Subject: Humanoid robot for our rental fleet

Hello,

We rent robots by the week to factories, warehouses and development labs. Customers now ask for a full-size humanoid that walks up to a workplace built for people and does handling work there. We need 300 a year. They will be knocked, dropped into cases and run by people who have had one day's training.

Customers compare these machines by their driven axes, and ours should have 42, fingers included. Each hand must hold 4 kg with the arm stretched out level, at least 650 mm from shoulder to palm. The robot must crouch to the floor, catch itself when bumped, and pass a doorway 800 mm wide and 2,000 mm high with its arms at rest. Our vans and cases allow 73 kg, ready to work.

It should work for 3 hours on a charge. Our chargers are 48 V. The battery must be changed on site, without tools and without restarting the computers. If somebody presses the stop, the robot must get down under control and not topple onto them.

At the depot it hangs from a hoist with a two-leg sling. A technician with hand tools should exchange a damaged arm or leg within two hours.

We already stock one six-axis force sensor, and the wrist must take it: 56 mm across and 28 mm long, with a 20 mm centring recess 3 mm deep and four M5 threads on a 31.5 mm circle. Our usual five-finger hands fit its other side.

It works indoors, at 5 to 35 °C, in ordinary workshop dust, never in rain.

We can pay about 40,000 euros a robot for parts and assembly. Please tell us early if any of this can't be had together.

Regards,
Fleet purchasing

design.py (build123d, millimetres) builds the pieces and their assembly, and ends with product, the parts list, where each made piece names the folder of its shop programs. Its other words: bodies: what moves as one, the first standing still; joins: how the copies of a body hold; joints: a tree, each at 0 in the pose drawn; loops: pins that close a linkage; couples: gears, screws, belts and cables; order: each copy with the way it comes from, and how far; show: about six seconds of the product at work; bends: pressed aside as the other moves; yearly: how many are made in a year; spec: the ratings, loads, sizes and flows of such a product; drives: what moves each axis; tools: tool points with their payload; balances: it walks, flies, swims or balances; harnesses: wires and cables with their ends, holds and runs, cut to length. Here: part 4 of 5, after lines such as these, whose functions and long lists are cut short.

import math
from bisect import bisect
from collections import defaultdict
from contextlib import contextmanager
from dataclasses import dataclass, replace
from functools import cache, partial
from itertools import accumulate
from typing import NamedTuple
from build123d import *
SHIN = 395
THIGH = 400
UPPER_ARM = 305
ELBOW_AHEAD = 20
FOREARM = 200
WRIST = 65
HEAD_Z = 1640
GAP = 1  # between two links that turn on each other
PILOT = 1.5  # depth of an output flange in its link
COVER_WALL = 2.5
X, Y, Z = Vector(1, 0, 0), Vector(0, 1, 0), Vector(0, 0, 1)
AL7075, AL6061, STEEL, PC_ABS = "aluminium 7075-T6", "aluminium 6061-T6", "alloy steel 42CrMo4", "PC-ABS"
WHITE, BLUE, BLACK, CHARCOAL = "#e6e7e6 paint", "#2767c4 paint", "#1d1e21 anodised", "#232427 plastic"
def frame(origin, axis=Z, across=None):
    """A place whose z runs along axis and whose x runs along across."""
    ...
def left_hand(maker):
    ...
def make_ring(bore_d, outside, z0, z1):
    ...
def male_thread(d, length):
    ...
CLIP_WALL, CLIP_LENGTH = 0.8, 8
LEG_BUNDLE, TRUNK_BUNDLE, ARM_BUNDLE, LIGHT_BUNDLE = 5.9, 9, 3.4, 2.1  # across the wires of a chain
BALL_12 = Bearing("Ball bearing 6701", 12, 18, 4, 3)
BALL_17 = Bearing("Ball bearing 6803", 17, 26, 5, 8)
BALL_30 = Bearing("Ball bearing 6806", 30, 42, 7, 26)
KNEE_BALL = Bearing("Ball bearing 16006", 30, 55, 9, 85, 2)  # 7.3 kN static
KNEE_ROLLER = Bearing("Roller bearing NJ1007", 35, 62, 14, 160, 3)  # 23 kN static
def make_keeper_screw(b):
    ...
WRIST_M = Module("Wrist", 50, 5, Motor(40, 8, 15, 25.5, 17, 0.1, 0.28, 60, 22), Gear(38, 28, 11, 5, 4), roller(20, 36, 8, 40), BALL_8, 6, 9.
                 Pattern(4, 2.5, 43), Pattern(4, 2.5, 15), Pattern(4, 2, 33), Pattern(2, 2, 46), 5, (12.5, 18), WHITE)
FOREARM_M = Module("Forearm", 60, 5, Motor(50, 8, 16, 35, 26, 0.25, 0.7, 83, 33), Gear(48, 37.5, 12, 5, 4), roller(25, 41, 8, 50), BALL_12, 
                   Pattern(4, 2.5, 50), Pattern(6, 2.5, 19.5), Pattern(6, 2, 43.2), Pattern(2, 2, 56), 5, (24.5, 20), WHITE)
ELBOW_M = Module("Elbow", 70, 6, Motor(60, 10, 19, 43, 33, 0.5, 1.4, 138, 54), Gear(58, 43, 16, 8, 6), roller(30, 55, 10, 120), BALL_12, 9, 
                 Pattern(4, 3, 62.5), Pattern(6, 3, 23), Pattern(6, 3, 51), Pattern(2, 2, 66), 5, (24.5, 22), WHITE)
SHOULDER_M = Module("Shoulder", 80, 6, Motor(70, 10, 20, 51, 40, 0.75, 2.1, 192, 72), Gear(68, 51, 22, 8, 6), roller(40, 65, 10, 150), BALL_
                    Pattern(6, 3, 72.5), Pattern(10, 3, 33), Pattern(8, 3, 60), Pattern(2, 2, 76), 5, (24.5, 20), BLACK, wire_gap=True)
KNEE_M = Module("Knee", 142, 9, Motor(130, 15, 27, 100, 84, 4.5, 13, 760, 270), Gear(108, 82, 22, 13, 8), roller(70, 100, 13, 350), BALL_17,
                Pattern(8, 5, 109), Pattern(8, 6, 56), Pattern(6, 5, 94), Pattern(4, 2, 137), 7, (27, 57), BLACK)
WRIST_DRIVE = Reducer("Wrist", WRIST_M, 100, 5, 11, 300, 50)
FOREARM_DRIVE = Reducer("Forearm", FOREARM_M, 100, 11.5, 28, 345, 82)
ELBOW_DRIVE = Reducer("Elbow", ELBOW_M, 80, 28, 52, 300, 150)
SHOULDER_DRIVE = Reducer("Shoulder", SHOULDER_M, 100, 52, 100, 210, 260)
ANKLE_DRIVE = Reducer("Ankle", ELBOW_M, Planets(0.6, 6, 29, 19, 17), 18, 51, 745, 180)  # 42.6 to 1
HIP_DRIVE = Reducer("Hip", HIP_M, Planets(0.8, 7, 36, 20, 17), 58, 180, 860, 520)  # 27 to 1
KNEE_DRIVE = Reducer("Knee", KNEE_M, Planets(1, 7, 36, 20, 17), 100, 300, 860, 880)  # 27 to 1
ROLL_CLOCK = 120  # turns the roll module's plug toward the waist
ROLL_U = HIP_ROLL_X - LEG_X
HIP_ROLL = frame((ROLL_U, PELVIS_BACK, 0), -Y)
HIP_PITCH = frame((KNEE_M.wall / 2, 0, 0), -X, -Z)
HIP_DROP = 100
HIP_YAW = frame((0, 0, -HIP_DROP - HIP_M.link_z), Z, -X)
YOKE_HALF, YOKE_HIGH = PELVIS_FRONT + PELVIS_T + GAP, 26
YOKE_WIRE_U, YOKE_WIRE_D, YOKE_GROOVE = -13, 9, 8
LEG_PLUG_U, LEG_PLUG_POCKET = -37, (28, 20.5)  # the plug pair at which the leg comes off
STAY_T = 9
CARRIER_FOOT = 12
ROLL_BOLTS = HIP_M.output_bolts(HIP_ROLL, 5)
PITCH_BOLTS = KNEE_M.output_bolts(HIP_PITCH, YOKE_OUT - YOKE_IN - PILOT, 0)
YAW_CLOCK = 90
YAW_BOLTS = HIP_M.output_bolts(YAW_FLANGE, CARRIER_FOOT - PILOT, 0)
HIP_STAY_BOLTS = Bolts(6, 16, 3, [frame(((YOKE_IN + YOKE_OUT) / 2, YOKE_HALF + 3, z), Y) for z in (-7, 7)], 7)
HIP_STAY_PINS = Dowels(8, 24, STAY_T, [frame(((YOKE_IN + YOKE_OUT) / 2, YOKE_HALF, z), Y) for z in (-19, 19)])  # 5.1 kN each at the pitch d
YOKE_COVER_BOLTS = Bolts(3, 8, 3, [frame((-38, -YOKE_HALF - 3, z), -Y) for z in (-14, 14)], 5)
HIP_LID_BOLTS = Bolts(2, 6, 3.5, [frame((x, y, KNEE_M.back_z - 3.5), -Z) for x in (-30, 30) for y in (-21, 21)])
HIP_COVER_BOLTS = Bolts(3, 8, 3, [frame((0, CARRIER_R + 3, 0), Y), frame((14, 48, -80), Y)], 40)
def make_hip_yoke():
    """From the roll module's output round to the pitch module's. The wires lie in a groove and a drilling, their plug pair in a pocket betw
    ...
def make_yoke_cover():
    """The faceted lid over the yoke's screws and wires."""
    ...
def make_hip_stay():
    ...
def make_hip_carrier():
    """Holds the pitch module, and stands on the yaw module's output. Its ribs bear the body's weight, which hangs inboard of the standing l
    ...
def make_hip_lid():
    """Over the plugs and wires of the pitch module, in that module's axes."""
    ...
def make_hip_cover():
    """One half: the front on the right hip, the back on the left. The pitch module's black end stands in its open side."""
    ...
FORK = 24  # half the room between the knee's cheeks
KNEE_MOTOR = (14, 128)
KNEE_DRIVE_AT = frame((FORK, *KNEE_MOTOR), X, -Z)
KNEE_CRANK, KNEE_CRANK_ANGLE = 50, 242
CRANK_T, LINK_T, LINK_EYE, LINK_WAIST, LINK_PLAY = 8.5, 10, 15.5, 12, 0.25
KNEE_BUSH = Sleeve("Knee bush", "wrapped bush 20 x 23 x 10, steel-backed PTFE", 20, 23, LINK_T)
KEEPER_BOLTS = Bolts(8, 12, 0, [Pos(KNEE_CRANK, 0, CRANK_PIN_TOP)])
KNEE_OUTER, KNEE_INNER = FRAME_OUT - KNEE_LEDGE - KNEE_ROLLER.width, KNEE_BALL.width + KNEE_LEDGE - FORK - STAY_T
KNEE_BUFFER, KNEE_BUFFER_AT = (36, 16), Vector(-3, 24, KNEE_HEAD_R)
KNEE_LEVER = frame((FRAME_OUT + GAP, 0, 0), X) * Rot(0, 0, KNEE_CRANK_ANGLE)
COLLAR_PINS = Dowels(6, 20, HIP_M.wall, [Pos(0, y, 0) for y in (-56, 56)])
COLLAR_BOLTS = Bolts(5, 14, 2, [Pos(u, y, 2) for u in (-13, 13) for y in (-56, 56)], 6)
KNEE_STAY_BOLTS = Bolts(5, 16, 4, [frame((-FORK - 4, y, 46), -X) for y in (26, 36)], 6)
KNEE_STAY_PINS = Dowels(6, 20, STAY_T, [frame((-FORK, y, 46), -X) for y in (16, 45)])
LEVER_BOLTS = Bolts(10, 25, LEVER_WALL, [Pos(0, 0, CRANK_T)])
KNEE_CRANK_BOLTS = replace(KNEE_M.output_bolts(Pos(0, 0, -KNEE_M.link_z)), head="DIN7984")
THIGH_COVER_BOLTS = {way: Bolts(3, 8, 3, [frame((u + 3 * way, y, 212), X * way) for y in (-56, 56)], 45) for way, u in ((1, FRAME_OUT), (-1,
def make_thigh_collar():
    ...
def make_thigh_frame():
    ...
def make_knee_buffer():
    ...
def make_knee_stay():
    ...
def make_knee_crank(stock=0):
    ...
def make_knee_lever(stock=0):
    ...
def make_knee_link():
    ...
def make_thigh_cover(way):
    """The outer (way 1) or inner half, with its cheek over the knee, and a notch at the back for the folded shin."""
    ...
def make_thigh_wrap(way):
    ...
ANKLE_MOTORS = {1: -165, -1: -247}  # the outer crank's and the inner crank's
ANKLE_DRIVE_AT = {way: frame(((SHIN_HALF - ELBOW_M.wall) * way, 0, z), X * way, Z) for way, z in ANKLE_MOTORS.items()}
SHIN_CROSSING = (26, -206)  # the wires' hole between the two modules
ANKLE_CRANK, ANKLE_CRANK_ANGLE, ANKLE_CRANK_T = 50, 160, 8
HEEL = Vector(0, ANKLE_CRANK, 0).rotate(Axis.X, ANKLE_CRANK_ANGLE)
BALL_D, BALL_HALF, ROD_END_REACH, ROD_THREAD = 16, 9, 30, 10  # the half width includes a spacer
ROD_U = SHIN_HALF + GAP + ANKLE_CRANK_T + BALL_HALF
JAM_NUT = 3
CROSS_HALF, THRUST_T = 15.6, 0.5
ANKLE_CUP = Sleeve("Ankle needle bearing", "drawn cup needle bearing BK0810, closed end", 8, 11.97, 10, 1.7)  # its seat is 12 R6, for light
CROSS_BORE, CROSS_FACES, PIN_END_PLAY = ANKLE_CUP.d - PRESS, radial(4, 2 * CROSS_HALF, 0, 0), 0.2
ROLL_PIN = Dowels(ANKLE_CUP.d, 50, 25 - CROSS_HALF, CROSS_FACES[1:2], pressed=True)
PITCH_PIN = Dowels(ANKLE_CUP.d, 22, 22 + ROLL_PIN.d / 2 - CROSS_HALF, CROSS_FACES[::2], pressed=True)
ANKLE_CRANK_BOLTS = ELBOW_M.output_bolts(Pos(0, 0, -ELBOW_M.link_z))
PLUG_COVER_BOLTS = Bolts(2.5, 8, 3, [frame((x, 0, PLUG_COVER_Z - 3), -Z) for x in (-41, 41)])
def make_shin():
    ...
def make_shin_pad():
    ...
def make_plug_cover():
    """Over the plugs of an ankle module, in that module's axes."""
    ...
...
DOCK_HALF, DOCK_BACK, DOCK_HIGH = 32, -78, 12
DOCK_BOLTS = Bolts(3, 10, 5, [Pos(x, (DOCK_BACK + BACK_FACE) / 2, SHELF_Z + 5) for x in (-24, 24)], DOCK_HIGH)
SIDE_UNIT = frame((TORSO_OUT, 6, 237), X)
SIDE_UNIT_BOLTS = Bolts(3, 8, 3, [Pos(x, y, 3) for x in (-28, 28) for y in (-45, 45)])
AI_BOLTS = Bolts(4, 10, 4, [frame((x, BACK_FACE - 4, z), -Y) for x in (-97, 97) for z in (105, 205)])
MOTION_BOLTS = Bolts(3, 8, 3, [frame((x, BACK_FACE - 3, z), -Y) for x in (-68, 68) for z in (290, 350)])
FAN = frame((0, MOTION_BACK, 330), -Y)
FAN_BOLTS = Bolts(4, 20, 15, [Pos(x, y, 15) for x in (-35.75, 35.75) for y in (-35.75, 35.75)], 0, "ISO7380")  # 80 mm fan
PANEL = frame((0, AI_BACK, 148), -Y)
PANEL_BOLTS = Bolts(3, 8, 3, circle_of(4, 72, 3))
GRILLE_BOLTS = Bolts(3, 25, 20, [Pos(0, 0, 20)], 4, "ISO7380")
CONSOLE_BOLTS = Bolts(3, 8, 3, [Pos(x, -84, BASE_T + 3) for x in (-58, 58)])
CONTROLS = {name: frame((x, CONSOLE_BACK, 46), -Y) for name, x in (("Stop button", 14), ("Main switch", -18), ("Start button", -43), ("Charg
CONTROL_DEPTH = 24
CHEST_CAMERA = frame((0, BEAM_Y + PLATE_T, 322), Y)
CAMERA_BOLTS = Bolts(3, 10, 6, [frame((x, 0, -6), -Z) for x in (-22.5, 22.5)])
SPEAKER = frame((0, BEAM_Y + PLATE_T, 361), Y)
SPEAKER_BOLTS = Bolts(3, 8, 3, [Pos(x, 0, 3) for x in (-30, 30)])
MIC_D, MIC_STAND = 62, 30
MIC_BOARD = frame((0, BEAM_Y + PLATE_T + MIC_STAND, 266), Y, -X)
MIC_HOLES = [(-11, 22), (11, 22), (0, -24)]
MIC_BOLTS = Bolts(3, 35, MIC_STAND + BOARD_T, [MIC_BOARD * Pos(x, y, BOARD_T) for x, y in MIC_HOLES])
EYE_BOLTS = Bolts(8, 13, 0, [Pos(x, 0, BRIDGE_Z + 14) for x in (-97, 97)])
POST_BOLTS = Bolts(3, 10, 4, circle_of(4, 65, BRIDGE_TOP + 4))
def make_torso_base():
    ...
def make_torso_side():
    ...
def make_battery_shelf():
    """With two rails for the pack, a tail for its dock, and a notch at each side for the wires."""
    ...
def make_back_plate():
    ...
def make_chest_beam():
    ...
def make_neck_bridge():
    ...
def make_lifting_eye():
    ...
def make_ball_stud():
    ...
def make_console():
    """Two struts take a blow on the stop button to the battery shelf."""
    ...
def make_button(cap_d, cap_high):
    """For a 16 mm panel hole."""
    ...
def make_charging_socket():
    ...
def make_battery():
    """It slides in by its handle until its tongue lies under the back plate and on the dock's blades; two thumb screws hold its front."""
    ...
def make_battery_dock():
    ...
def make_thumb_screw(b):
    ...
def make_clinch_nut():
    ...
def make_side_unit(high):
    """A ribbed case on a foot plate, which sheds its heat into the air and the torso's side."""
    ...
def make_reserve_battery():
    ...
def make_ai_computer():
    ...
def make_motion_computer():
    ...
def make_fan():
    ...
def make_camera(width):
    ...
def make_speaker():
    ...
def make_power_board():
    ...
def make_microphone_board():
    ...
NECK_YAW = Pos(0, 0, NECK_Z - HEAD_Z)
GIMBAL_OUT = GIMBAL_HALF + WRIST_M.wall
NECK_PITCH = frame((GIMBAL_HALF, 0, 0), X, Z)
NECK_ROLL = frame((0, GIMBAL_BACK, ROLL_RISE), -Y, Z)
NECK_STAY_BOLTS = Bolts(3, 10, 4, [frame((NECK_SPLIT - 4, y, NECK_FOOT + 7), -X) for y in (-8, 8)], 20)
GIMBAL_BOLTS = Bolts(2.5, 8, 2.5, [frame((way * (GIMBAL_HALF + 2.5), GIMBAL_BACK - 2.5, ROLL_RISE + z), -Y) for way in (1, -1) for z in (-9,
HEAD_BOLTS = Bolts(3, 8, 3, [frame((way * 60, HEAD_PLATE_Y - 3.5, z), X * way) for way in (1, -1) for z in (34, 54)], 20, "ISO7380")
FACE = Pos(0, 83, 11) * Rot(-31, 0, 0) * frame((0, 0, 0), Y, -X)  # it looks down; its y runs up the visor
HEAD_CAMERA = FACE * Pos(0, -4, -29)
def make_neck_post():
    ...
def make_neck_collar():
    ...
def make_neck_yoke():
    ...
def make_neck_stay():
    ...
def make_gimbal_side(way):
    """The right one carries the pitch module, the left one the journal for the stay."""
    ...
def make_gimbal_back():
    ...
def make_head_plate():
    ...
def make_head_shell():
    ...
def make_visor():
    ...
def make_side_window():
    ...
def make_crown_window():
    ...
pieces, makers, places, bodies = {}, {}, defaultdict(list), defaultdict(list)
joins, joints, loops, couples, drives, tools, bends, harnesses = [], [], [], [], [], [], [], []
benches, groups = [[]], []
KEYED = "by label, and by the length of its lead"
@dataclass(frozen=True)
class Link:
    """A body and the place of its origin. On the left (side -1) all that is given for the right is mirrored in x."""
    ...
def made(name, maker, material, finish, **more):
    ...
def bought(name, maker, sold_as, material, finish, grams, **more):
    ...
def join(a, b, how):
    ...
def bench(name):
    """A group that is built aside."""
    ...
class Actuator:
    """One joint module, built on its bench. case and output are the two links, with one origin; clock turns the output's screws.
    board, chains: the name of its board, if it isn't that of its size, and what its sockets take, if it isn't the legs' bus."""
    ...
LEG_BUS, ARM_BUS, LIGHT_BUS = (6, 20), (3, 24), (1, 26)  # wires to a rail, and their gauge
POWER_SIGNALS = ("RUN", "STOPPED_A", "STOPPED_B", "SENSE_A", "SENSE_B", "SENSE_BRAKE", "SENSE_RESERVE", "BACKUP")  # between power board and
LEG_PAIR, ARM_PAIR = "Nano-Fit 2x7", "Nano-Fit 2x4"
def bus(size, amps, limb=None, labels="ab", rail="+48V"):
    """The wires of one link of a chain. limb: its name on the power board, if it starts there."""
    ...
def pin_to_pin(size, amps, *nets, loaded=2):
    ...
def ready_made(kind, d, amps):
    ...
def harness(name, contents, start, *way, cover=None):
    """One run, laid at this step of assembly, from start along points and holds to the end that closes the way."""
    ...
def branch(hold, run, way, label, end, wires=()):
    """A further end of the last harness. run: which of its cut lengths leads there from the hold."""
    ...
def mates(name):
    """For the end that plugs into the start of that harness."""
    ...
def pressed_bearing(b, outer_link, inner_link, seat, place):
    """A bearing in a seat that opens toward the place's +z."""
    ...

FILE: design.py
def build_foot(shin, shin_copy):
    """Cross, foot, and the two cranks and rods: together they pitch the foot, against each other they roll it."""
    ankle, pitch = shin.at(0, 0, -SHIN), shin.angle("ankle pitch")
    cross = ankle.hinge("ankle pitch", (0, 0, 0), X, (-30, 70))
    foot = cross.hinge("ankle roll", (0, 0, 0), Y, (-30, 30))

    washer = bought("Ankle thrust washer", partial(make_ring, 8.2, 15, 0, THRUST_T), "thrust washer 8 x 15 x 0.5, self-lubricating polymer", "PA6", "dark grey plastic", 0.1)

    def trunnions(link, fork, faces, pins, way):
        for face in faces:
            cross.put(washer, face, way, 25)
        for face in pins.places:
            cross.dowel(block, replace(pins, places=[face]))
        for face in faces:
            link.sleeve(fork, ANKLE_CUP, face * Pos(0, 0, pins.proud + PIN_END_PLAY + ANKLE_CUP.floor - ANKLE_CUP.width))

    with bench(foot.called("foot")) as group:
        plate = foot.put(made("Foot plate", make_foot_plate, AL7075, BLACK), way=Z, symmetric="x")
        sole = foot.put(made("Sole", make_sole, "rubber NR", "black rubber"), way=-Z, symmetric="x")
        join(sole, plate, "glue")
        join(foot.put(made("Foot cover", make_foot_cover, PC_ABS, CHARCOAL), way=Z, symmetric="x"), sole, "glue")
        join(foot.put(made("Heel shaft", make_heel_shaft, STEEL, "blackened steel"), frame(HEEL, X), X), plate, "glue")
        block = cross.put(made("Ankle cross", make_ankle_cross, STEEL, "blackened steel"), way=Z)
        trunnions(foot, plate, CROSS_FACES[1::2], ROLL_PIN, Z)
    foot.fit(group, -Z)
    trunnions(ankle, shin_copy, CROSS_FACES[::2], PITCH_PIN, -Y)
    motors = []
    rod_end = "female rod end M6 with two slim misalignment spacers, 36 degrees"
    eye = bought("Rod end eye", make_rod_end_eye, rod_end, "steel", "blackened steel", 17,
                 threads=[{"male": False, "d": 6, "pitch": 1, "from": [0, 0, -ROD_END_REACH], "to": [0, 0, 12 - ROD_END_REACH]}])
    ball = bought("Rod end ball", make_rod_end_ball, rod_end, "bearing steel", "chrome", 13)
    spacer = bought("Rod end spacer", make_ball_spacer, rod_end, "hardened steel", "bright steel", 1.1)
    pieces["Jam nut"], makers["Jam nut"] = {"bought": "ISO4035 M6"}, make_jam_nut
    for way, name in ((1, "outer"), (-1, "inner")):
        place, hub = ANKLE_DRIVE_AT[way], Vector(ROD_U * way, 0, ANKLE_MOTORS[way])
        crank = shin.hinge(f"{name} ankle crank", place.position, X, (-30, 70), pitch)
        clock = (ANKLE_CRANK_ANGLE - 90) * way
        motor = Actuator(crank, ANKLE_DRIVE, shin, crank, place, clock, "Ankle")
        motor.mount()
        seat = place * Pos(0, 0, ELBOW_M.link_z) * Rot(0, 0, clock)
        crank.put(made("Ankle crank", make_ankle_crank, AL7075, BLACK), seat, X * way, 20)
        crank.screw(ANKLE_CRANK_BOLTS.moved(seat))
        top, centres = hub + HEEL, SHIN + hub.Z
        rod = crank.hinge(f"{name} ankle rod", top, X, None, -pitch, type="ball")
        ends = [Pos(top), Pos(top - Z * centres) * Rot(180, 0, 0)]
        with bench(rod.name + " set") as group:
            rod.put(made(f"{name.capitalize()} ankle rod", partial(make_ankle_rod, centres), AL7075, BLUE), ends[0], Z)
            for end, holder in zip(ends, (crank, foot)):
                rod.put("Jam nut", end * Pos(0, 0, -ROD_END_REACH - JAM_NUT), Plane(end).z_dir, 20)
                on_screw = replace(rod, name=holder.name)
                rod.fit([rod.put(eye, end), on_screw.put(ball, frame(end.position, X)), *(on_screw.put(spacer, frame(end.position, out)) for out in (X, -X))], Plane(end).z_dir, 20)
        rod.fit(group, X * way, 30)
        heel = HEEL + X * ROD_U * way
        crank.screw(ball_bolt(frame(top, X * way)))
        foot.screw(ball_bolt(frame(heel, X * way)))
        loops.append({"between": [rod.name, foot.name], "type": "ball", "at": foot.point(heel), "axis": foot.way(X)})
        motors.append(motor)
    return motors

def build_leg(pelvis):
    """pelvis has its origin at this leg's hip. Gives the roll module, and what joins the leg to it."""
    yoke = pelvis.hinge("hip roll", HIP_ROLL.position, -Y, (-45, 45))
    hip = yoke.hinge("hip pitch", (0, 0, 0), X, (-120, 160))
    collar = hip.hinge("hip yaw", HIP_YAW.position, Z, (-60, 60))
    thigh = collar.at(0, 0, -THIGH)
    bend = thigh.angle("knee")
    shin = thigh.hinge("knee", (0, 0, 0), -X, (0, 137))
    crank = thigh.hinge("knee crank", KNEE_DRIVE_AT.position, -X, (0, 137), bend)
    crank_at = Pos(0, *KNEE_MOTOR) * KNEE_LEVER
    lower_pin, upper_pin = (place * Pos(KNEE_CRANK, 0, CRANK_T) for place in (KNEE_LEVER, crank_at))
    link = crank.hinge("knee link", upper_pin.position + X * LINK_T / 2, X, None, bend)
    loops.append({"between": [link.name, shin.name], "at": shin.point(lower_pin.position + X * LINK_T / 2), "axis": shin.way(X)})

    roll = Actuator(yoke, HIP_DRIVE, pelvis, yoke, HIP_ROLL * Rot(0, 0, ROLL_CLOCK), -ROLL_CLOCK)
    pitch = Actuator(hip, KNEE_DRIVE, hip, yoke, HIP_PITCH)
    yaw = Actuator(collar, HIP_DRIVE, collar, hip, HIP_YAW, YAW_CLOCK)
    knee = Actuator(crank, KNEE_DRIVE, thigh, crank, KNEE_DRIVE_AT, KNEE_CRANK_ANGLE + 90)

    def pair(out):
        return yoke.plug(yoke_copy, LEG_PAIR, (LEG_PLUG_U, YOKE_GROOVE / 2 - YOKE_HALF, 0), out, Z) | {"fitted_in_place": True}

    with bench(pelvis.called("leg")) as leg:
        thigh_frame = thigh.put(thigh.handed("thigh frame", make_thigh_frame, AL7075, WHITE), way=Z, symmetric="x")
        outer_ring = pressed_bearing(KNEE_ROLLER, thigh, shin, thigh_frame, frame((KNEE_OUTER, 0, 0), -X))
        buffer = bought("Knee buffer", make_knee_buffer, "self-adhesive buffer pad 36 x 16 x 4, polyurethane 90 Shore A", "rubber PU", "black rubber", 2.8)
        join(thigh.put(buffer, Pos(KNEE_BUFFER_AT), -Z, 20), thigh_frame, "glue")
        thigh.dowel(thigh_frame, KNEE_STAY_PINS)
        collar.dowel(thigh_frame, COLLAR_PINS.moved(HIP_YAW))
        knee.mount()
        with bench(pelvis.called("shin")) as lower_leg:
            shin_copy = shin.put(shin.handed("shin", make_shin, AL7075, BLUE), way=Z, symmetric="x")
            join(shin.put(bought("Shin pad", make_shin_pad, "self-adhesive rubber pad 22 x 22 x 2", "rubber", "black rubber", 1.2), way=-Y, travel=20, symmetric="x"), shin_copy, "glue")
            shin_clip = shin.clip(shin_copy, LEG_BUNDLE, (-14, -16, -85), Y, (-0.5, 0, -1))
            ankles = build_foot(shin, shin_copy)
        shin.fit(lower_leg, -X)
        with bench(pelvis.called("knee stay")) as group:
            stay = thigh.put(thigh.handed("knee stay", make_knee_stay, AL7075, WHITE), way=Z, symmetric="x")
            inner_ring = pressed_bearing(KNEE_BALL, thigh, shin, stay, frame((KNEE_INNER, 0, 0), X))
        thigh.fit(group, -X)
        thigh.screw(KNEE_STAY_BOLTS)
        join(outer_ring, shin_copy, "glue")
        join(inner_ring, shin_copy, "glue")
        lever = shin.put(made("Knee lever", make_knee_lever, STEEL, "blackened steel"), KNEE_LEVER, X, 20)
        join(lever, shin_copy, "glue")  # removable retaining compound takes up the spline's play
        shin.screw(LEVER_BOLTS.moved(KNEE_LEVER))
        crank.put(made("Knee crank", make_knee_crank, STEEL, "blackened steel"), crank_at, X, 20)
        crank.screw(KNEE_CRANK_BOLTS.moved(crank_at))
        with bench(link.name + " set") as group:
            link_copy = link.put(made("Knee link", make_knee_link, STEEL, "blackened steel"), frame(lower_pin.position + X * LINK_PLAY, X, Vector(0, *KNEE_MOTOR)), X)
            for pin in (lower_pin, upper_pin):
                link.sleeve(link_copy, KNEE_BUSH, pin * Pos(0, 0, LINK_PLAY))
        link.fit(group, X, 20)
        keeper = bought("Keeper screw", partial(make_keeper_screw, KEEPER_BOLTS), "wafer-head screw M8 x 12, head 24 x 2", "steel", "blackened steel", 11,
                        threads=male_thread(KEEPER_BOLTS.d, KEEPER_BOLTS.length))
        for holder, place in ((shin, KNEE_LEVER), (crank, crank_at)):
            holder.put(keeper, place * KEEPER_BOLTS.places[0], X, 20)
        with bench(pelvis.called("thigh collar")) as group:
            collar.put(made("Thigh collar", make_thigh_collar, AL7075, WHITE), HIP_YAW, Z)
            yaw.mount()
        collar.fit(group, Z)
        collar.screw(COLLAR_BOLTS.moved(HIP_YAW))
        carrier = hip.put(made("Hip carrier", make_hip_carrier, AL7075, BLACK), way=Z)
        hip.screw(YAW_BOLTS)
        deck_clip = hip.clip(carrier, LEG_BUNDLE, (26, 15, CARRIER_FOOT - HIP_DROP), Z, (-26, -15, 0))
        pitch.mount()
        yoke_copy = yoke.put(made("Hip yoke", make_hip_yoke, AL7075, BLACK), way=-X, symmetric="z")
        yoke.screw(PITCH_BOLTS)
        yoke.dowel(yoke_copy, HIP_STAY_PINS)
        grommet = bought("Cable grommet", partial(make_ring, LEG_BUNDLE, YOKE_WIRE_D + 0.1, 0, CLIP_LENGTH), f"split grommet {LEG_BUNDLE} x {YOKE_WIRE_D}", "rubber", "black rubber", 0.4)
        join(grommet := yoke.put(grommet, frame((YOKE_WIRE_U, -40 - CLIP_LENGTH / 2, 0), Y), -Y, 30), yoke_copy, "press")
        board_clip = pitch.case.clip(pitch.board, LEG_BUNDLE, (-21, 0, KNEE_M.end_z), -Z, X)
        harness(hip.called("hip pitch"), bus(LEG_BUS, 20), pair(X), yoke.points((-19, -57, 0)), {"by": grommet, "at": yoke.point((YOKE_WIRE_U, -40, 0)), "along": yoke.way(Y)},
                yoke.points((YOKE_WIRE_U, -14, 0), (0, 0, 0)), *pitch.hollow_back(board_clip), pitch.socket("J2"))
        harness(hip.called("hip yaw"), bus(LEG_BUS, 18), pitch.socket("J1"), hip.points((78, 2, -58), (75, 14, -73), (54, 25, -82)), deck_clip,
                hip.points((10, 6, -85), (2, 1, -95)), *yaw.hollow_back(), yaw.pigtail("J2"))
        harness(hip.called("thigh"), bus(LEG_BUS, 17), yaw.pigtail("J1"), thigh.points((-52, 8, 204)), thigh.clip(knee.cap, LEG_BUNDLE, (FORK + KNEE_M.back_z, 38, 172), -X, (0, 0.3, -1)),
                thigh.points((-55, 41, 150), (-55, 28, 139), (-50, 15, 149)), knee.socket("J2"))
        harness(hip.called("knee"), bus(LEG_BUS, 11.2), knee.socket("J1"), thigh.points((-46, 8, 68)), thigh.clip(stay, LEG_BUNDLE, (-FORK - STAY_T, 2, 42), -X, -Z), thigh.points((-37.5, 0, 12), (-28, 0, 1)),
                shin.points((-16, 0, 0), (-6, 0, -14), (-6, 0, -46)), shin_clip, shin.points((-33, 4, -112), (-44, 12, -134), (-51, 8, -144)), ankles[0].socket("J1"))
        harness(hip.called("ankle"), bus(LEG_BUS, 5.6), ankles[0].socket("J2"), shin.points((-51, 8, -186), (-43, 14, -196), (-34, 24, -205), (-20, *SHIN_CROSSING)),
                shin.points((20, *SHIN_CROSSING), (34, 24, -207), (43, 14, -216), (51, 8, -226)), ankles[1].socket("J1"))
        for motor in ankles:
            motor.case.put(made("Plug cover", make_plug_cover, "PA12", CHARCOAL), way=-Z, travel=30)
            motor.case.screw(PLUG_COVER_BOLTS)
        wraps = []
        for way, name in ((1, "outer"), (-1, "inner")):
            cover = thigh.put(thigh.handed(f"{name} thigh cover", partial(make_thigh_cover, way), PC_ABS, BLUE), way=X * way, symmetric="x")
            thigh.screw(THIGH_COVER_BOLTS[way])
            wraps.append(thigh.put(thigh.handed(f"{name} thigh wrap", partial(make_thigh_wrap, way), "fabric", "#17181b fabric"), way=X * way, symmetric="x"))
            join(wraps[-1], cover, "glue")  # double-sided tape, as under the arm sleeves
        join(*wraps, "sew")  # the wrap opens for service at a hook-and-loop seam
        bends.extend([wrap, shin_copy] for wrap in wraps)

    def attach(front_plate):
        yoke.fit(leg, [Vector(0, -6.5, 0), Vector(150, 0, 0)])
        yoke.screw(ROLL_BOLTS)
        harness(hip.called("hip yoke"), bus(LEG_BUS, 20), roll.pigtail("J2"), *roll.hollow(), yoke.points((ROLL_U, -46, 0), (ROLL_U + 12, -58, 0)), pair(-X) | mates(hip.called("hip pitch")))
        with bench(pelvis.called("hip stay")) as group:
            stay = yoke.put(made("Hip stay", make_hip_stay, AL7075, BLACK), way=Z, symmetric="z")
            join(pressed_bearing(BALL_30, yoke, pelvis, stay, frame((ROLL_U, YOKE_HALF, 0), -Y)), front_plate, "glue")
        yoke.fit(group, Y)
        yoke.screw(HIP_STAY_BOLTS)
        yoke.put(made("Yoke cover", make_yoke_cover, "PA12", CHARCOAL), way=-Y, symmetric="z")
        yoke.screw(YOKE_COVER_BOLTS)
        pitch.case.put(made("Hip plug cover", make_hip_lid, "PA12", CHARCOAL), way=-Z, travel=30)
        pitch.case.screw(HIP_LID_BOLTS)
        for half in (hip, Link(hip.name, hip.origin * Rot(0, 0, 180), -hip.side)):
            name, maker = ("Hip cover", make_hip_cover) if half.side > 0 else ("Mirrored hip cover", partial(left_hand, make_hip_cover))
            half.put(made(name, maker, PC_ABS, BLUE), way=Y, symmetric="x")
            half.screw(HIP_COVER_BOLTS)

    return roll, attach


def build_hand(hand):
    """The bought hand: six actuators, of which five push a finger's lever and one swings the thumb."""
    sold_as = hand.called("five-finger hand, 6 actuators, 24 V, CAN with its terminator")

    def part(name, maker, finish, grams, material="aluminium"):
        return bought(hand.called(name).capitalize(), maker, sold_as, material, finish, grams)

    def handed(name, maker, *rest):
        return part(name, maker if hand.side > 0 else partial(left_hand, maker), *rest)

    swing_at = Pos(*THUMB_AXIS, 0)
    thumb = hand.hinge("thumb swing", (*THUMB_AXIS, -150), Z, (0, 75))
    swing = [hand.put(part("thumb motor", partial(make_ring, 4.1, 12, -150, -123), "steel", 14), swing_at), thumb.put(part("thumb shaft", partial(make_pin, 4, -159, -130), "steel", 2.5, "steel"), swing_at)]
    drives.append({"joint": thumb.name, "by": swing, "rated": 0.5, "peak": 1, "speed": 130})
    copies = [hand.put(handed("palm", make_palm, WHITE, 230), symmetric="x"), hand.put(handed("palm pad", make_palm_pad, "black rubber", 22, "rubber"), symmetric="x"),
              thumb.put(handed("thumb base", make_thumb_base, CHARCOAL, 25), symmetric="x"), socket := hand.put(part("hand socket", make_hand_socket, CHARCOAL, 5, "PA6")), *swing]
    fingers = [(name, FINGER, hand, place) for name, place in zip(("index", "middle", "ring", "little"), KNUCKLES)]
    for name, digit, base, place in [*fingers, ("thumb", THUMB, thumb, THUMB_KNUCKLE)]:
        root, kind, name = Link(base.name, base.place(place)), digit.name.lower(), hand.called(name)
        phalanx = root.hinge(f"{name} curl", (0, 0, 0), Y, digit.travel)
        tip = phalanx.hinge(f"{name} tip", digit.middle, Y, None)
        coupler = root.hinge(f"{name} coupler", digit.anchor, Y, None)
        rod = replace(root, name=f"{name} push")
        stroke = sorted(round(PUSHER[0] * math.tan(math.radians(digit.lead - a)) - digit.pin.Z, 2) for a in digit.travel)
        joints.append({"name": rod.name, "type": "slide", "on": root.name, "moves": rod.name, "at": root.point((PUSHER[0], 0, 30)), "axis": root.way(Z), "range": stroke})
        loops.append({"between": [coupler.name, tip.name], "at": root.point(digit.tendon), "axis": root.way(Y)})
        loops.append({"between": [phalanx.name, rod.name], "type": "slot", "at": root.point(digit.pin), "axis": root.way(Y), "along": root.way(digit.pin.normalized())})
        pusher = [root.put(part("finger actuator", partial(make_ring, 4.1, 10, *PUSHER[1:]), "steel", 17, "steel"), Pos(PUSHER[0], 0, 0)),
                  rod.put(part(f"{kind} push rod", partial(make_push_rod, digit), "bright steel", 4, "steel"))]
        drives.append({"joint": rod.name, "by": pusher, "rated": 100, "peak": 170, "speed": 20})
        copies += [*pusher, phalanx.put(part(f"{kind} phalanx", partial(make_phalanx, digit), WHITE, 13)), tip.put(part(f"{kind} tip", partial(make_fingertip, digit), CHARCOAL, 10)),
                   coupler.put(part(f"{kind} coupler", partial(make_coupler, digit), "bright steel", 2, "steel"))]
    hand.fit(copies, -Z, 30)
    hand.screw(HAND_BOLTS)
    tools.append({"on": copies[0], "at": hand.point((-30, 0, -170)), "payload_kg": 4})
    return socket


def build_arm(torso):
    """torso has its origin at this arm's shoulder. Gives the pitch module, and what builds the arm onto it."""
    bracket = torso.hinge("shoulder pitch", SHOULDER_PITCH.position, X, (-170, 170))
    fork = bracket.hinge("shoulder roll", SHOULDER_ROLL.position, -Y, (-15, 150))
    upper = fork.hinge("arm twist", ARM_TWIST.position, Z, (-170, 170))
    barrel = upper.at(0, ELBOW_AHEAD, -UPPER_ARM)
    crook = barrel.hinge("elbow", ELBOW.position, X, (-15, 150))
    forearm = crook.hinge("forearm twist", FOREARM_TWIST.position, Z, (-170, 170))
    carrier = forearm.at(0, -ELBOW_AHEAD, -FOREARM)
    wrist = carrier.hinge("wrist pitch", WRIST_PITCH.position, X, (-60, 45))
    hand = wrist.at(0, 0, -WRIST).hinge("wrist roll", WRIST_ROLL.position, -Y, (-95, 75))

    pitch = Actuator(bracket, SHOULDER_DRIVE, torso, bracket, SHOULDER_PITCH)
    roll = Actuator(fork, SHOULDER_DRIVE, bracket, fork, SHOULDER_ROLL, SHOULDER_CLOCK)
    twist = Actuator(upper, ELBOW_DRIVE, upper, fork, ARM_TWIST)
    elbow = Actuator(crook, ELBOW_DRIVE, barrel, crook, ELBOW, ELBOW_CLOCK)
    turner = Actuator(forearm, FOREARM_DRIVE, forearm, crook, FOREARM_TWIST)
    wrist_pitch = Actuator(wrist, FOREARM_DRIVE, carrier, wrist, WRIST_PITCH)
    wrist_roll = Actuator(hand, FOREARM_DRIVE, wrist.at(0, 0, -WRIST), hand, WRIST_ROLL, WRIST_CLOCK, "Wrist roll")

    def pair(out):
        return fork.plug(fork_copy, ARM_PAIR, ARM_PLUG, out, X) | {"fitted_in_place": True}

    with bench(torso.called("wrist")) as wrist_group:
        carrier_copy = carrier.put(made("Wrist carrier", make_wrist_carrier, AL7075, BLACK), way=Z)
        wrist_pitch.mount()
        wrist_link = wrist.put(wrist.handed("wrist link", make_wrist_link, AL7075, BLACK), way=-X, symmetric="x")
        wrist.screw(FOREARM_M.output_bolts(WRIST_PITCH))
        wrist_roll.mount()
        with bench(torso.called("wrist fork")) as group:
            wrist_fork = hand.put(made("Wrist fork", make_wrist_fork, AL7075, WHITE), way=Z, symmetric="x")
            sensor = hand.put(bought("Force sensor", make_force_sensor, "six-axis force sensor 56 x 28, 200 N, 24 V, CAN", "aluminium", "aluminium", 190,
                                     threads=SENSOR_BOLTS.threads(8) + HAND_BOLTS.threads(5.8)), way=-Z)
            hand.screw(SENSOR_BOLTS)
            fork_clip = hand.clip(wrist_fork, LIGHT_BUNDLE, (22, WRIST_FACE + 4.5, 0), -Y, X)
        hand.fit(group, Y)
        hand.screw(FOREARM_M.output_bolts(WRIST_FLANGE))
    with bench(torso.called("upper arm")) as upper_group:
        tube = upper.put(made("Upper arm tube", make_upper_arm_tube, AL6061, WHITE), ARM_TWIST, Z)
        twist.mount(travel=140)
        fork_copy = fork.put(made("Shoulder fork", make_shoulder_fork, AL7075, WHITE), way=Z, symmetric="x")
        fork.screw(ARM_TWIST_BOLTS)
        fork.dowel(fork_copy, SHOULDER_CHEEK_PINS)
        anchors = fork.anchor(fork_copy, frame((0, 0, PILOT + 3 - FORK_DROP), Z, -Y)), twist.anchor()
        harness(torso.called("arm twist"), bus(ARM_BUS, 5), pair(-Y), fork.points((0, 8, -54), (0, 1, -60)), anchors[0], *twist.hollow_back(anchors[1]), twist.pigtail("J2"))
        with bench(torso.called("elbow barrel")) as group:
            housing = barrel.put(barrel.handed("elbow housing", make_elbow_housing, AL7075, WHITE), way=Z, symmetric="x")
            elbow.mount()
        barrel.fit(group, -Z)
        barrel.screw(UPPER_TUBE_BOLTS.moved(Pos(0, -ELBOW_AHEAD, UPPER_TUBE_END)))
        join(housing, tube, "glue")  # both tubes' spigots are clocked in a jig and set in removable retaining compound, at under 2 MPa
        harness(torso.called("upper arm"), bus(ARM_BUS, 4), twist.pigtail("J1"), barrel.points((-20, -19, 90), (-26, -19, 45), (-31, -10, 24)), elbow.socket("J1"))
        lid = barrel.put(barrel.handed("elbow lid", make_elbow_lid, AL7075, WHITE), way=-X, symmetric="x")
        barrel.screw(ELBOW_LID_BOLTS)
        elbow_ring = pressed_bearing(BALL_17, barrel, crook, lid, frame((GAP - ELBOW_GAP, 0, 0), -X))
    with bench(torso.called("arm")) as arm:
        lower_tube = forearm.put(made("Forearm tube", make_forearm_tube, AL6061, BLACK), FOREARM_TWIST, Z)
        turner.mount()
        anchor = turner.anchor()
        elbow_fork = crook.put(crook.handed("elbow fork", make_elbow_fork, AL7075, WHITE), way=Z, symmetric="x")
        join(elbow_ring, elbow_fork, "glue")
        crook.screw(FOREARM_TWIST_BOLTS)
        barrel.fit(upper_group, X)
        crook.dowel(elbow_fork, ELBOW_CHEEK_PINS)
        with bench(torso.called("elbow cheek")) as group:
            cheek = crook.put(crook.handed("elbow cheek", make_elbow_cheek, AL7075, WHITE), way=X, symmetric="x")
            cheek_clip = crook.clip(cheek, ARM_BUNDLE, ELBOW_GROOVE * 0.6 + X * (ELBOW_GAP + 5.5), -X, ELBOW_GROOVE)
        harness(torso.called("elbow"), bus(ARM_BUS, 3), elbow.pigtail("J2"), *elbow.hollow(), crook.points((39, 0, 0), ELBOW_GROOVE * 0.2 + X * 45.2), cheek_clip,
                crook.points((43, -21, -37), (34, -22, -44), (10, -20, -45), (0, -20, -55)), *turner.hollow_back(anchor), turner.socket("J2"))
        crook.fit(group, X)
        crook.screw(ELBOW_BOLTS, ELBOW_CHEEK_BOLTS)
        carrier.fit(wrist_group, -Z)
        carrier.screw(FOREARM_BOLTS.moved(Pos(0, 0, FOREARM_END)))
        join(carrier_copy, lower_tube, "glue")
        sleeve = upper.put(made("Arm sleeve", make_arm_sleeve, "foam", "#17181b fabric"), symmetric="x")
        benches[-1].append({"put": [sleeve], "in_place": "wound"})
        join(sleeve, tube, "glue")
        hand_socket = build_hand(hand)
        harness(torso.called("forearm"), bus(ARM_BUS, 2), turner.pigtail("J1"), carrier.points((13, 0, 55), (22, 0, WRIST_WIRE_Z + 1), (37, 0, WRIST_WIRE_Z - 1), (45, 0, 28), (40, 0, 16)), wrist_pitch.socket("J1"))
        harness(torso.called("wrist"), bus(ARM_BUS, 1.5), wrist_pitch.socket("J2"), *wrist_pitch.hollow(), wrist.points((-32, 0, 0), (-39, -2, -9)),
                wrist.clip(wrist_link, ARM_BUNDLE, (-WRIST_FACE - WRIST_CHEEK, -10, -27), -X, (0, -0.5, -1)), wrist.points((-30, -23, -42), (-22, -33, -49), (-10, -38, -51)), wrist_roll.socket("J1"))
        harness(torso.called("force sensor"), bus(LIGHT_BUS, 1.5, rail="+24V"), wrist_roll.socket("J2"), *wrist_roll.hollow(), hand.points((0, 22, 0), (7, 28, 0)), fork_clip, hand.points((33, 29, -7), (25, 29, -22)),
                hand.clip(wrist_fork, LIGHT_BUNDLE, (16, WRIST_FACE + 4, SENSOR_Z + 11), X, -Z), hand.points((22, 28, -50), (42, 12, -61)), hand.plug(sensor, "JST PH 4", (SENSOR_D / 2, 0, -64), X, Y))
        harness(torso.called("hand"), bus(LIGHT_BUS, 1.4, rail="+24V"), hand.plug(sensor, "JST PH 4", (0, -SENSOR_D / 2, -64), -Y, X), hand.points((6, -44, -72), (24, -32, -92)),
                hand.plug(hand_socket, "JST PH 4", (29.5, -9, -96), -Y, Z))
        join(carrier.put(made("Wrist cable hood", make_cable_hood, "PA12", CHARCOAL), way=X, travel=30), carrier_copy, "glue")
        join(wrist_roll.case.put(made("Wrist cover", make_wrist_cover, "PA12", WHITE), way=-Z, travel=30), wrist_roll.cap, "glue")

    def attach():
        bracket_copy = bracket.put(made("Shoulder bracket", make_shoulder_bracket, AL7075, BLACK), way=X, symmetric="z")
        bracket.screw(BRACKET_BOLTS)
        neck_clip = bracket.clip(bracket_copy, ARM_BUNDLE, (-56, -BRACKET_BORE, 0), Y, X)
        roll.mount()
        harness(torso.called("shoulder"), bus(ARM_BUS, 6), pitch.socket("J2"), *pitch.hollow(), bracket.points((-94, 0, 0)), neck_clip,
                bracket.points((-40, -23, 0), (-28, -34, 0), (-17, -31, 0)), roll.socket("J1"))
        cup = bracket.put(made("Shoulder cup", make_shoulder_cup, AL6061, BLACK), way=-Y, symmetric="z")
        bracket.screw(CUP_BOLTS)
        join(pressed_bearing(BALL_17, bracket, fork, cup, frame((0, GAP - SHOULDER_GAP, 0), -Y)), fork_copy, "glue")
        fork.fit(arm, [Vector(0, -8, 0), Vector(120, 0, 0)])
        with bench(torso.called("shoulder cheek")) as group:
            front = fork.put(made("Shoulder cheek", make_shoulder_cheek, AL7075, WHITE), way=Y, symmetric="x")
            cheek_clip = fork.clip(front, ARM_BUNDLE, (0, SHOULDER_GAP + 6, -30), -Y, -Z)
        harness(torso.called("shoulder fork"), bus(ARM_BUS, 5), roll.socket("J2") | {"after": harnesses[-1]["after"]}, *roll.hollow(), fork.points((0, 49, 0), (0, 56.5, -11)), cheek_clip,
                fork.points((0, 55, -43), (0, 45, -52)), pair(Y) | mates(torso.called("arm twist")))
        fork.fit(group, Y)
        fork.screw(SHOULDER_ROLL_BOLTS, SHOULDER_CHEEK_BOLTS)

    return pitch, attach


def build_head(torso):
    """torso has its origin on the neck's pitch axis."""
    yoke = torso.hinge("neck yaw", NECK_YAW.position, Z, (-90, 90))
    gimbal = yoke.hinge("neck pitch", NECK_PITCH.position, X, (-25, 25))
    head = gimbal.hinge("neck roll", NECK_ROLL.position, Y, (-26, 26))
    yaw = Actuator(yoke, WRIST_DRIVE, torso, yoke, NECK_YAW)
    pitch = Actuator(gimbal, WRIST_DRIVE, gimbal, yoke, NECK_PITCH)
    roll = Actuator(head, WRIST_DRIVE, gimbal, head, NECK_ROLL)
    with bench("neck post") as group:
        post = torso.put(made("Neck post", make_neck_post, AL6061, BLACK), NECK_YAW, Z)
        yaw.mount()
    torso.fit(group, Z)
    torso.screw(POST_BOLTS.moved(Pos(0, 0, TORSO_Z - HEAD_Z)))
    join(torso.put(made("Neck collar", make_neck_collar, AL6061, BLACK), NECK_YAW, Z, 20), post, "glue")
    yoke_copy = yoke.put(made("Neck yoke", make_neck_yoke, AL6061, BLACK), way=Z)
    yoke.screw(WRIST_M.output_bolts(NECK_YAW, 9))
    yoke_clip = yoke.clip(yoke_copy, LIGHT_BUNDLE, (GIMBAL_OUT + GAP, -30, -62), -X, Z)
    with bench("neck gimbal") as group:
        gimbal.put(made("Gimbal motor side", partial(make_gimbal_side, 1), AL6061, BLACK), way=Z)
        pitch.mount()
        gimbal.put(made("Gimbal back", make_gimbal_back, AL6061, BLACK), way=-Y)
        roll.mount([Vector(0, 0, -11), Vector(80, 0, 0)])
        journal = gimbal.put(made("Gimbal journal side", partial(make_gimbal_side, -1), AL6061, BLACK), way=-X)
        gimbal.screw(GIMBAL_BOLTS)
    yoke.fit(group, -X)
    yoke.screw(WRIST_M.output_bolts(NECK_PITCH))
    with bench("neck stay") as group:
        stay = yoke.put(made("Neck stay", make_neck_stay, AL6061, BLACK), way=Z)
        join(pressed_bearing(BALL_12, yoke, gimbal, stay, frame((-GIMBAL_OUT - GAP, 0, 0), X)), journal, "glue")
        stay_clip = yoke.clip(stay, 2.1, (-GIMBAL_OUT - GAP, -26, -78), X, -Z)
    yoke.fit(group, -X)
    yoke.screw(NECK_STAY_BOLTS)
    head.put(made("Head plate", make_head_plate, AL6061, BLACK), way=-Y)
    head.screw(WRIST_M.output_bolts(NECK_ROLL))
    harness("neck yoke", bus(LIGHT_BUS, 0.6), yaw.socket("J2"), *yaw.hollow(), yoke.points((0, 0, -118), (14, -12, -100)), yoke_clip,
            yoke.points((33, -18, -46), (42, -4, -40), (51, -1, -14), (46, 0, -1)), *pitch.hollow_back(), pitch.socket("J2"))
    harness("neck gimbal", bus(LIGHT_BUS, 0.3), pitch.socket("J1"), gimbal.points((-25, -6, 20), (-18, -22, 36), (-3, -30, 41)), roll.socket("J1"))
    with bench("head") as group:
        shell = head.put(made("Head shell", make_head_shell, "PA12", WHITE), way=Z)
        camera = head.put(bought("Head camera", partial(make_camera, 90), "stereo depth camera 90 x 26 x 25, USB-C, 5 V 3 W", "aluminium", "dark grey paint", 75,
                                 threads=CAMERA_BOLTS.threads(4.8)), HEAD_CAMERA, Plane(FACE).z_dir)
        head.screw(CAMERA_BOLTS.moved(HEAD_CAMERA), then=-Y * 160)
        for name, maker, material, place, way in (("Visor", make_visor, "PC", FACE, Plane(FACE).z_dir), ("Crown window", make_crown_window, "resin", Location(), Z),
                                                  ("Right side window", make_side_window, "resin", Location(), X),
                                                  ("Left side window", partial(left_hand, make_side_window), "resin", Location(), -X)):
            join(head.put(made(name, maker, material, "#141518 plastic"), place, way, 20), shell, "glue")
    head.fit(group, Y, 220)
    head.screw(HEAD_BOLTS)
    lead = head.plug(camera, "lead", (HEAD_CAMERA * Pos(0, -13, 12)).position, -Plane(FACE).y_dir, X)
    return yaw, [lead, head.points((0, 44, -22), (-12, 16, -48)), stay_clip, yoke.points((-30, -40, -118))]


# The bundles that run along the side plates: size, place and the heights of their clips
SIDE_CLIPS = {1: {"right arm feed": (ARM_BUNDLE, 50, (75, 192, 282)), "motion feed": (5.1, 24, (75, 192)), "brake lead": (4.9, -10, (75, 192))},
              -1: {"left arm feed": (ARM_BUNDLE, 50, (75, 192, 282)), "neck feed": (LIGHT_BUNDLE, 60, (75, 192, 282)), "reserve lead": (4.7, 16, (192, 75)), "converter lead": (4.1, -10, (75, 192))}}
SIDE_UNITS = {1: ("Brake resistor", 13, "brake resistor 2.4 ohm, 100 W, 1400 W for 2 s, in an aluminium case", 150),
              -1: ("Converter", 18, "DC-DC converter, 36 to 75 V in, 24 V 10 A out, in an aluminium case", 210)}

def build_torso(torso, shoulders):
    """The frame with its shoulder modules, and the electrics. Gives the copies that wires go to."""
    at = {"base": torso.put(made("Torso base", make_torso_base, AL7075, BLACK), way=Z)}
    torso.screw(WAIST_BOLTS)
    at["base clip"] = torso.clip(at["base"], 2.1, (26, -36, BASE_T), Z, (0.3, 1, 0))
    spacer = bought("Board spacer", partial(make_ring, 3.2, 6, 0, POWER_BOARD_STAND), "spacer sleeve 3.2 x 6 x 6", "PA6", "white plastic", 0.15)
    torso.fit([torso.put(spacer, POWER_BOARD * Pos(x, y, -POWER_BOARD_STAND)) for x, y in POWER_BOARD_HOLES], Z)
    at["power"] = torso.put(made("Power board", make_power_board, "FR4", "green plastic"), POWER_BOARD, Z)
    torso.screw(POWER_BOARD_BOLTS)
    with bench("chest beam") as beam:
        at["beam"] = torso.put(made("Chest beam", make_chest_beam, AL6061, BLACK), way=Y)
        at["camera"] = torso.put(bought("Chest camera", partial(make_camera, 124), "stereo depth camera 124 x 26 x 25, USB-C, 5 V 3 W", "aluminium", "dark grey paint", 116,
                                        threads=CAMERA_BOLTS.threads(4.8)), CHEST_CAMERA, Y)
        at["speaker"] = torso.put(bought("Speaker", make_speaker, "boxed speaker 48 x 38, 4 ohm 3 W", "ABS", CHARCOAL, 35), SPEAKER, Y)
        torso.screw(CAMERA_BOLTS.moved(CHEST_CAMERA), SPEAKER_BOLTS.moved(SPEAKER))
        spacer = bought("Microphone spacer", partial(make_ring, 3.2, 6, -MIC_STAND, 0), "spacer sleeve 3.2 x 6 x 30", "PA6", "black plastic", 0.7)
        torso.fit([torso.put(spacer, MIC_BOARD * Pos(x, y, 0)) for x, y in MIC_HOLES], Y)
        at["microphones"] = torso.put(made("Microphone board", make_microphone_board, "FR4", "green plastic"), MIC_BOARD, Y)
        torso.screw(MIC_BOLTS)
    stud, at["studs"] = bought("Ball stud", make_ball_stud, "ball stud M3", "steel", "bright steel", 0.9, threads=male_thread(CHEST_STUDS.d, CHEST_STUDS.length)), []
    for side, shoulder in shoulders.items():
        half = replace(torso, side=side)
        with bench(half.called("torso side")) as group:
            at[side] = half.put(half.handed("torso side", make_torso_side, AL6061, BLACK), way=X, symmetric="x")
            shoulder.mount()
            half.fit(studs := [half.put(stud, place) for place in one_side(CHEST_STUDS).places], Y, 15)
            at["studs"] += studs
            unit, high, sold_as, grams = SIDE_UNITS[side]
            at[unit] = half.put(bought(unit, partial(make_side_unit, high), sold_as, "aluminium", BLACK, grams), SIDE_UNIT, X)
            half.screw(SIDE_UNIT_BOLTS.moved(SIDE_UNIT))
            for name, (d, y, heights) in SIDE_CLIPS[side].items():
                at[name] = [half.clip(at[side], d, (TORSO_HALF, y, z), -X, Z if heights[0] < heights[1] else -Z) | {"after": "@reserve battery"} for z in heights]
            cap_x = TORSO_HALF + SHOULDER_M.back_z
            at[half.called("arm feed")] += [half.points((98, 49, 301), (58, 44, 303), (47, 28, 308)), half.clip(shoulder.cap, ARM_BUNDLE, (cap_x, 12, 310), -X, -Y)]
            if side < 0:
                at["neck feed"] += [half.points((100, 60, 306), (60, 52, 324), (47, 32, 343)), half.clip(shoulder.cap, LIGHT_BUNDLE, (cap_x, 20, 355), -X, (0, -1, 1))]
        half.fit(group, X)
        if side > 0:
            torso.screw(one_side(BASE_BOLTS))
            with bench("battery shelf") as group:
                at["shelf"] = torso.put(made("Battery shelf", make_battery_shelf, AL6061, BLACK), way=Z)
                pieces["Clinch nut"], makers["Clinch nut"] = {"bought": "CLINCH M5"}, make_clinch_nut
                for place in BATTERY_BOLTS.places:
                    join(torso.put("Clinch nut", place * frame((0, 0, -BATTERY_BOLTS.grip - PLATE_T), -Z), -Z, 10), at["shelf"], "press")
                at["dock"] = torso.put(bought("Battery dock", make_battery_dock, "blind-mate battery dock, touch-proof, 60 V 60 A, with charging and pilot contacts", "PA6", CHARCOAL, 35), way=Z)
                torso.screw(DOCK_BOLTS)
            torso.fit(group, -X)
            at["shelf clip"] = torso.clip(at["shelf"], 3.8, (36, -43, SHELF_Z - PLATE_T), -Z, -Y)
            at["battery clip"] = torso.clip(at["shelf"], 9.2, (59, -41, SHELF_Z - PLATE_T), -Z, Y)
            at["trunk clip"] = torso.clip(at["shelf"], TRUNK_BUNDLE, (0, 24, SHELF_Z - PLATE_T), -Z, -Y)
            at["back"] = torso.put(made("Back plate", make_back_plate, AL6061, BLACK), way=-X)
            at["bridge"] = torso.put(made("Neck bridge", make_neck_bridge, AL6061, BLACK), way=Z)
            torso.fit(beam, Y)
        torso.screw(*(one_side(bolts, side) for bolts in FRAME_BOLTS[side > 0:]))
    eye = bought("Lifting eye", make_lifting_eye, "eye bolt M8, DIN 580", "steel", "blackened steel", 50, threads=male_thread(EYE_BOLTS.d, EYE_BOLTS.length))
    torso.fit([torso.put(eye, place * Rot(0, 0, 90)) for place in EYE_BOLTS.places], Z, 20)
    with bench("reserve battery") as group:
        at["reserve"] = torso.put(bought("Reserve battery", make_reserve_battery, "lithium battery 48 V 3 Ah with management board, fuse and thermistor", "cased lithium cells", CHARCOAL, 950,
                                         threads=RESERVE_BOLTS.threads(5.8)), way=Z)
        at["reserve clips"] = [torso.clip(at["reserve"], d, (x, y, RESERVE_Z[1]), Z, along) for d, x, y, along in ((5.1, 68, -34, (-1, 0.3, 0)), (2.1, -6, 26, -Y))]
    torso.fit(group, [Vector(0, 5, -70), Vector(0, 200, 0)])
    at["battery"] = torso.put(bought("Main battery", make_battery, "lithium battery 48 V 30 Ah with management board, fuse, thermistor, charging port and pilot contact", "cased lithium cells", CHARCOAL, 8200), way=Y, travel=200)
    torso.screw(RESERVE_BOLTS)
    thumb_screw = bought("Thumb screw", partial(make_thumb_screw, BATTERY_BOLTS), "knurled thumb screw DIN 464 M5 x 14, captive", "steel", "blackened steel", 16,
                         threads=male_thread(BATTERY_BOLTS.d, BATTERY_BOLTS.length))
    torso.fit([torso.put(thumb_screw, place) for place in BATTERY_BOLTS.places], Z, 20)
    at["console"] = torso.put(made("Console", make_console, "PA12", CHARCOAL), way=-Y)
    torso.screw(CONSOLE_BOLTS)
    thread = {"d": 16, "pitch": 1, "from": [0, 0, -COVER_WALL], "to": [0, 0, -COVER_WALL - 4]}
    nut = bought("Button nut", partial(make_ring, 16, 21, -COVER_WALL - 4, -COVER_WALL), "panel ring nut M16 x 1", "PA6", "black plastic", 0.7, threads=[{"male": False, **thread}])
    controls = ((partial(make_button, 30, 18), "emergency stop button 16 mm, two NC contacts, 60 V 1 A", "#c0281e plastic", 18),
                (partial(make_button, 20, 8), "rotary switch 16 mm, two NO contacts, 60 V 1 A", "black plastic", 14),
                (partial(make_button, 20, 3), "push button 16 mm, 60 V 1 A", "dark grey plastic", 12),
                (make_charging_socket, "panel socket 16 mm, two touch-proof poles, 60 V 7 A", "black plastic", 12))
    for (name, place), (maker, sold_as, finish, grams) in zip(CONTROLS.items(), controls):
        at[name] = torso.put(bought(name, maker, sold_as, "PA6", finish, grams, threads=[{"male": True, **thread, "to": [0, 0, -10]}]), place, -Y)
        torso.put(nut, place, Y, 25)
    at["ai"] = torso.put(bought("AI computer", make_ai_computer, "AI computer, two modules, 550 TOPS, with blower, 24 V 130 W", "aluminium", BLACK, 1500,
                                threads=PANEL_BOLTS.moved(PANEL).threads(5.8) + GRILLE_BOLTS.moved(PANEL).threads(5.8)), way=-Y)
    at["motion"] = torso.put(bought("Motion computer", make_motion_computer, "x86 motion computer with six terminated CAN ports, 24 V 45 W", "aluminium", BLACK, 600,
                                    threads=FAN_BOLTS.moved(FAN).threads(6)), way=-Y)
    at["fan"] = torso.put(bought("Fan", make_fan, "fan 80 x 15, 12 V 2 W", "PBT", "black plastic", 60), FAN, -Y)
    torso.screw(AI_BOLTS, MOTION_BOLTS, FAN_BOLTS.moved(FAN))
    return at


def power_socket(at, ref):
    return {"board": at["power"], "ref": ref, "fitted_in_place": True, "keyed": KEYED}


def wire_torso(torso, at, neck, head_camera):
    points, plug, power = torso.points, torso.plug, partial(power_socket, at)
    usb, buses = ready_made("USB cable, fine-stranded, torsion-rated", 2.1, 0.6), [f"CAN{line}_{limb}" for limb in ("RIGHT_LEG", "LEFT_LEG", "WAIST", "RIGHT_ARM", "LEFT_ARM", "NECK") for line in "HL"]
    dock_z, reserve_clips = SHELF_Z + DOCK_HIGH / 2, at["reserve clips"]

    def control(name, pitch):
        return plug(at[name], "solder", CONTROLS[name].position + Y * CONTROL_DEPTH, Y, X) | {"pitch": pitch, "after": at[name]}

    harness("main battery", pin_to_pin("AWG12 silicone", 29, "GND", "MAIN"), plug(at["dock"], "lead", (DOCK_HALF, -68, dock_z), X, Y), points((54, -66, 66)), at["battery clip"],
            points((58, 0, 54), (57, 26, 59)), power("J1"))
    harness("battery pilot", pin_to_pin("AWG24 PTFE", 0.05, "READY", "GND"), plug(at["dock"], "lead", (-2, DOCK_BACK, dock_z), -Y, X), points((-2, -87, 66), (0, -80, 34), (14, -58, 14)),
            at["base clip"], points((30, 4, 18), (18, 28, 34)), power("J14"))
    harness("charging", pin_to_pin("AWG18 PTFE", 7, "CHARGE", "GND"), plug(at["dock"], "lead", (-20, DOCK_BACK, dock_z), -Y, X), points((-30, -89, 70), (-56, -88, 56)), control("Charging socket", 5))
    harness("converter", pin_to_pin("AWG18 PTFE", 8.1, "+48V_CONVERTER", "GND", "GND", "+24V", loaded=4), power("J12"), points((-64, 52, 44), (-98, -4, 46)), *at["converter lead"],
            points((-107, -10, 220)), plug(at["Converter"], "lead", (-TORSO_OUT, -10, 234), X, Y))
    harness("brake resistor", pin_to_pin("AWG12 PTFE", 24, "BRAKE", "+48V_BRAKE"), power("J13"), points((94, 72, 42), (100, 20, 38), (107, -6, 50)), *at["brake lead"],
            points((107, -10, 212)), plug(at["Brake resistor"], "lead", (TORSO_OUT, -10, 224), -X, Y))
    harness("reserve battery", pin_to_pin("AWG18 silicone", 10, "GND", "RESERVE"), plug(at["reserve"], "lead", (-80, 10, 268), -X, Y), points((-102, 12, 252)), *at["reserve lead"],
            points((-104, 28, 52), (-92, 70, 52), (-78, 92, 48)), power("J2"))
    harness("AI supply", pin_to_pin("AWG18 PTFE", 5.4, "+24V_AI", "GND"), power("J10"), points((-58, 30, 50), (-54, -56, 50)), plug(at["ai"], "XT30", (-50, -76, 84), -Z, X))
    harness("motion computer", pin_to_pin("AWG26 PTFE", 1, "+24V_MOTION", "+24V_MOTION", "GND", "GND", *POWER_SIGNALS, *buses, loaded=4),
            power("J11"), points((86, 62, 44), (104, 30, 55)), *at["motion feed"],
            points((100, -10, 250), (92, -38, 284)), reserve_clips[0], points((32, -24, 298)), plug(at["motion"], "JST PHD 2x12", (18, BACK_FACE, 304), Y, X))
    harness("neck feed", bus(LIGHT_BUS, 0.9, "neck"), power("J8"), points((-90, 60, 42), (-106, 60, 55)), *at["neck feed"],
            points((-40, 6, 370), (0, 0, 392), (13, 0, 410)), neck.socket("J1"))
    harness("buttons", pin_to_pin("AWG24 PTFE", 0.05, "PERMIT", "STOP_A", "PERMIT", "STOP_B"), power("J9"), points((68, 88, 46), (44, 10, 46)), at["shelf clip"], points((20, -80, 48)), control("Stop button", 3))
    for run, label, name, way, first, nets in ((2, "c", "Start button", (-32, -82, 46), 5, ("+12V", "START")), (3, "d", "Main switch", (-10, -86, 50), 7, ("ON_MAIN", "GND", "ON_RESERVE", "GND"))):
        branch("h1", run, points((20, -64, 54), way), label, control(name, 3), [[net, f"a.{first + k}", f"{label}.{k + 1}", "AWG24 PTFE black", 0.05] for k, net in enumerate(nets)])
    harness("ethernet", ready_made("Cat6 slim patch cable", 3.6, 0.1), plug(at["motion"], "RJ45", (-60, -72, 374), -X, Z), points((-104, -78, 350), (-86, -92, 280)), plug(at["ai"], "RJ45", (-70, -96, 214), Z, X))
    harness("fan", pin_to_pin("AWG26", 0.2, "+12V", "GND"), plug(at["fan"], "lead", (40, -100, 304), X, Z), points((64, -98, 298), (76, -80, 284)), plug(at["motion"], "JST PH 2", (60, -72, 280), X, Y))
    harness("chest camera", usb, plug(at["camera"], "USB-C", (53, BEAM_Y + PLATE_T, 322), -Y, X), points((40, 44, 342), (28, 6, 380), (30, -40, 391)),
            torso.clip(at["motion"], 2.1, (46, -68, 388), Z, (1, -1, 0)), points((74, -90, 372), (84, -102, 320)), plug(at["ai"], "USB-A", (70, -96, 214), Z, X))
    harness("head camera", usb, *head_camera, points((-26, -58, 460)), torso.clip(at["bridge"], 2.1, (-20, -36, BRIDGE_TOP - 4), -Y, -Z), points((-28, -46, 385)),
            plug(at["motion"], "USB-A", (-30, BACK_FACE, 340), Y, X) | {"exit": torso.way(Z)})
    harness("microphones", pin_to_pin("AWG26 PTFE", 0.6, "+5V", "USB_DM", "USB_DP", "GND"), {"board": at["microphones"], "ref": "J1"}, points((12, 76, 266), (0, 50, 285)), reserve_clips[1], points((-16, -6, 298)),
            plug(at["motion"], "JST PH 4", (-20, BACK_FACE, 304), Y, X), cover="twisted")
    harness("speaker", pin_to_pin("AWG26", 0.8, "SPEAKER_P", "SPEAKER_N"), plug(at["speaker"], "lead", (-24, 97, 361), -X, Z), points((-42, 96, 358), (-52, 82, 350), (-46, 70, 328), (-22, 72, 274)),
            {"board": at["microphones"], "ref": "J2"})
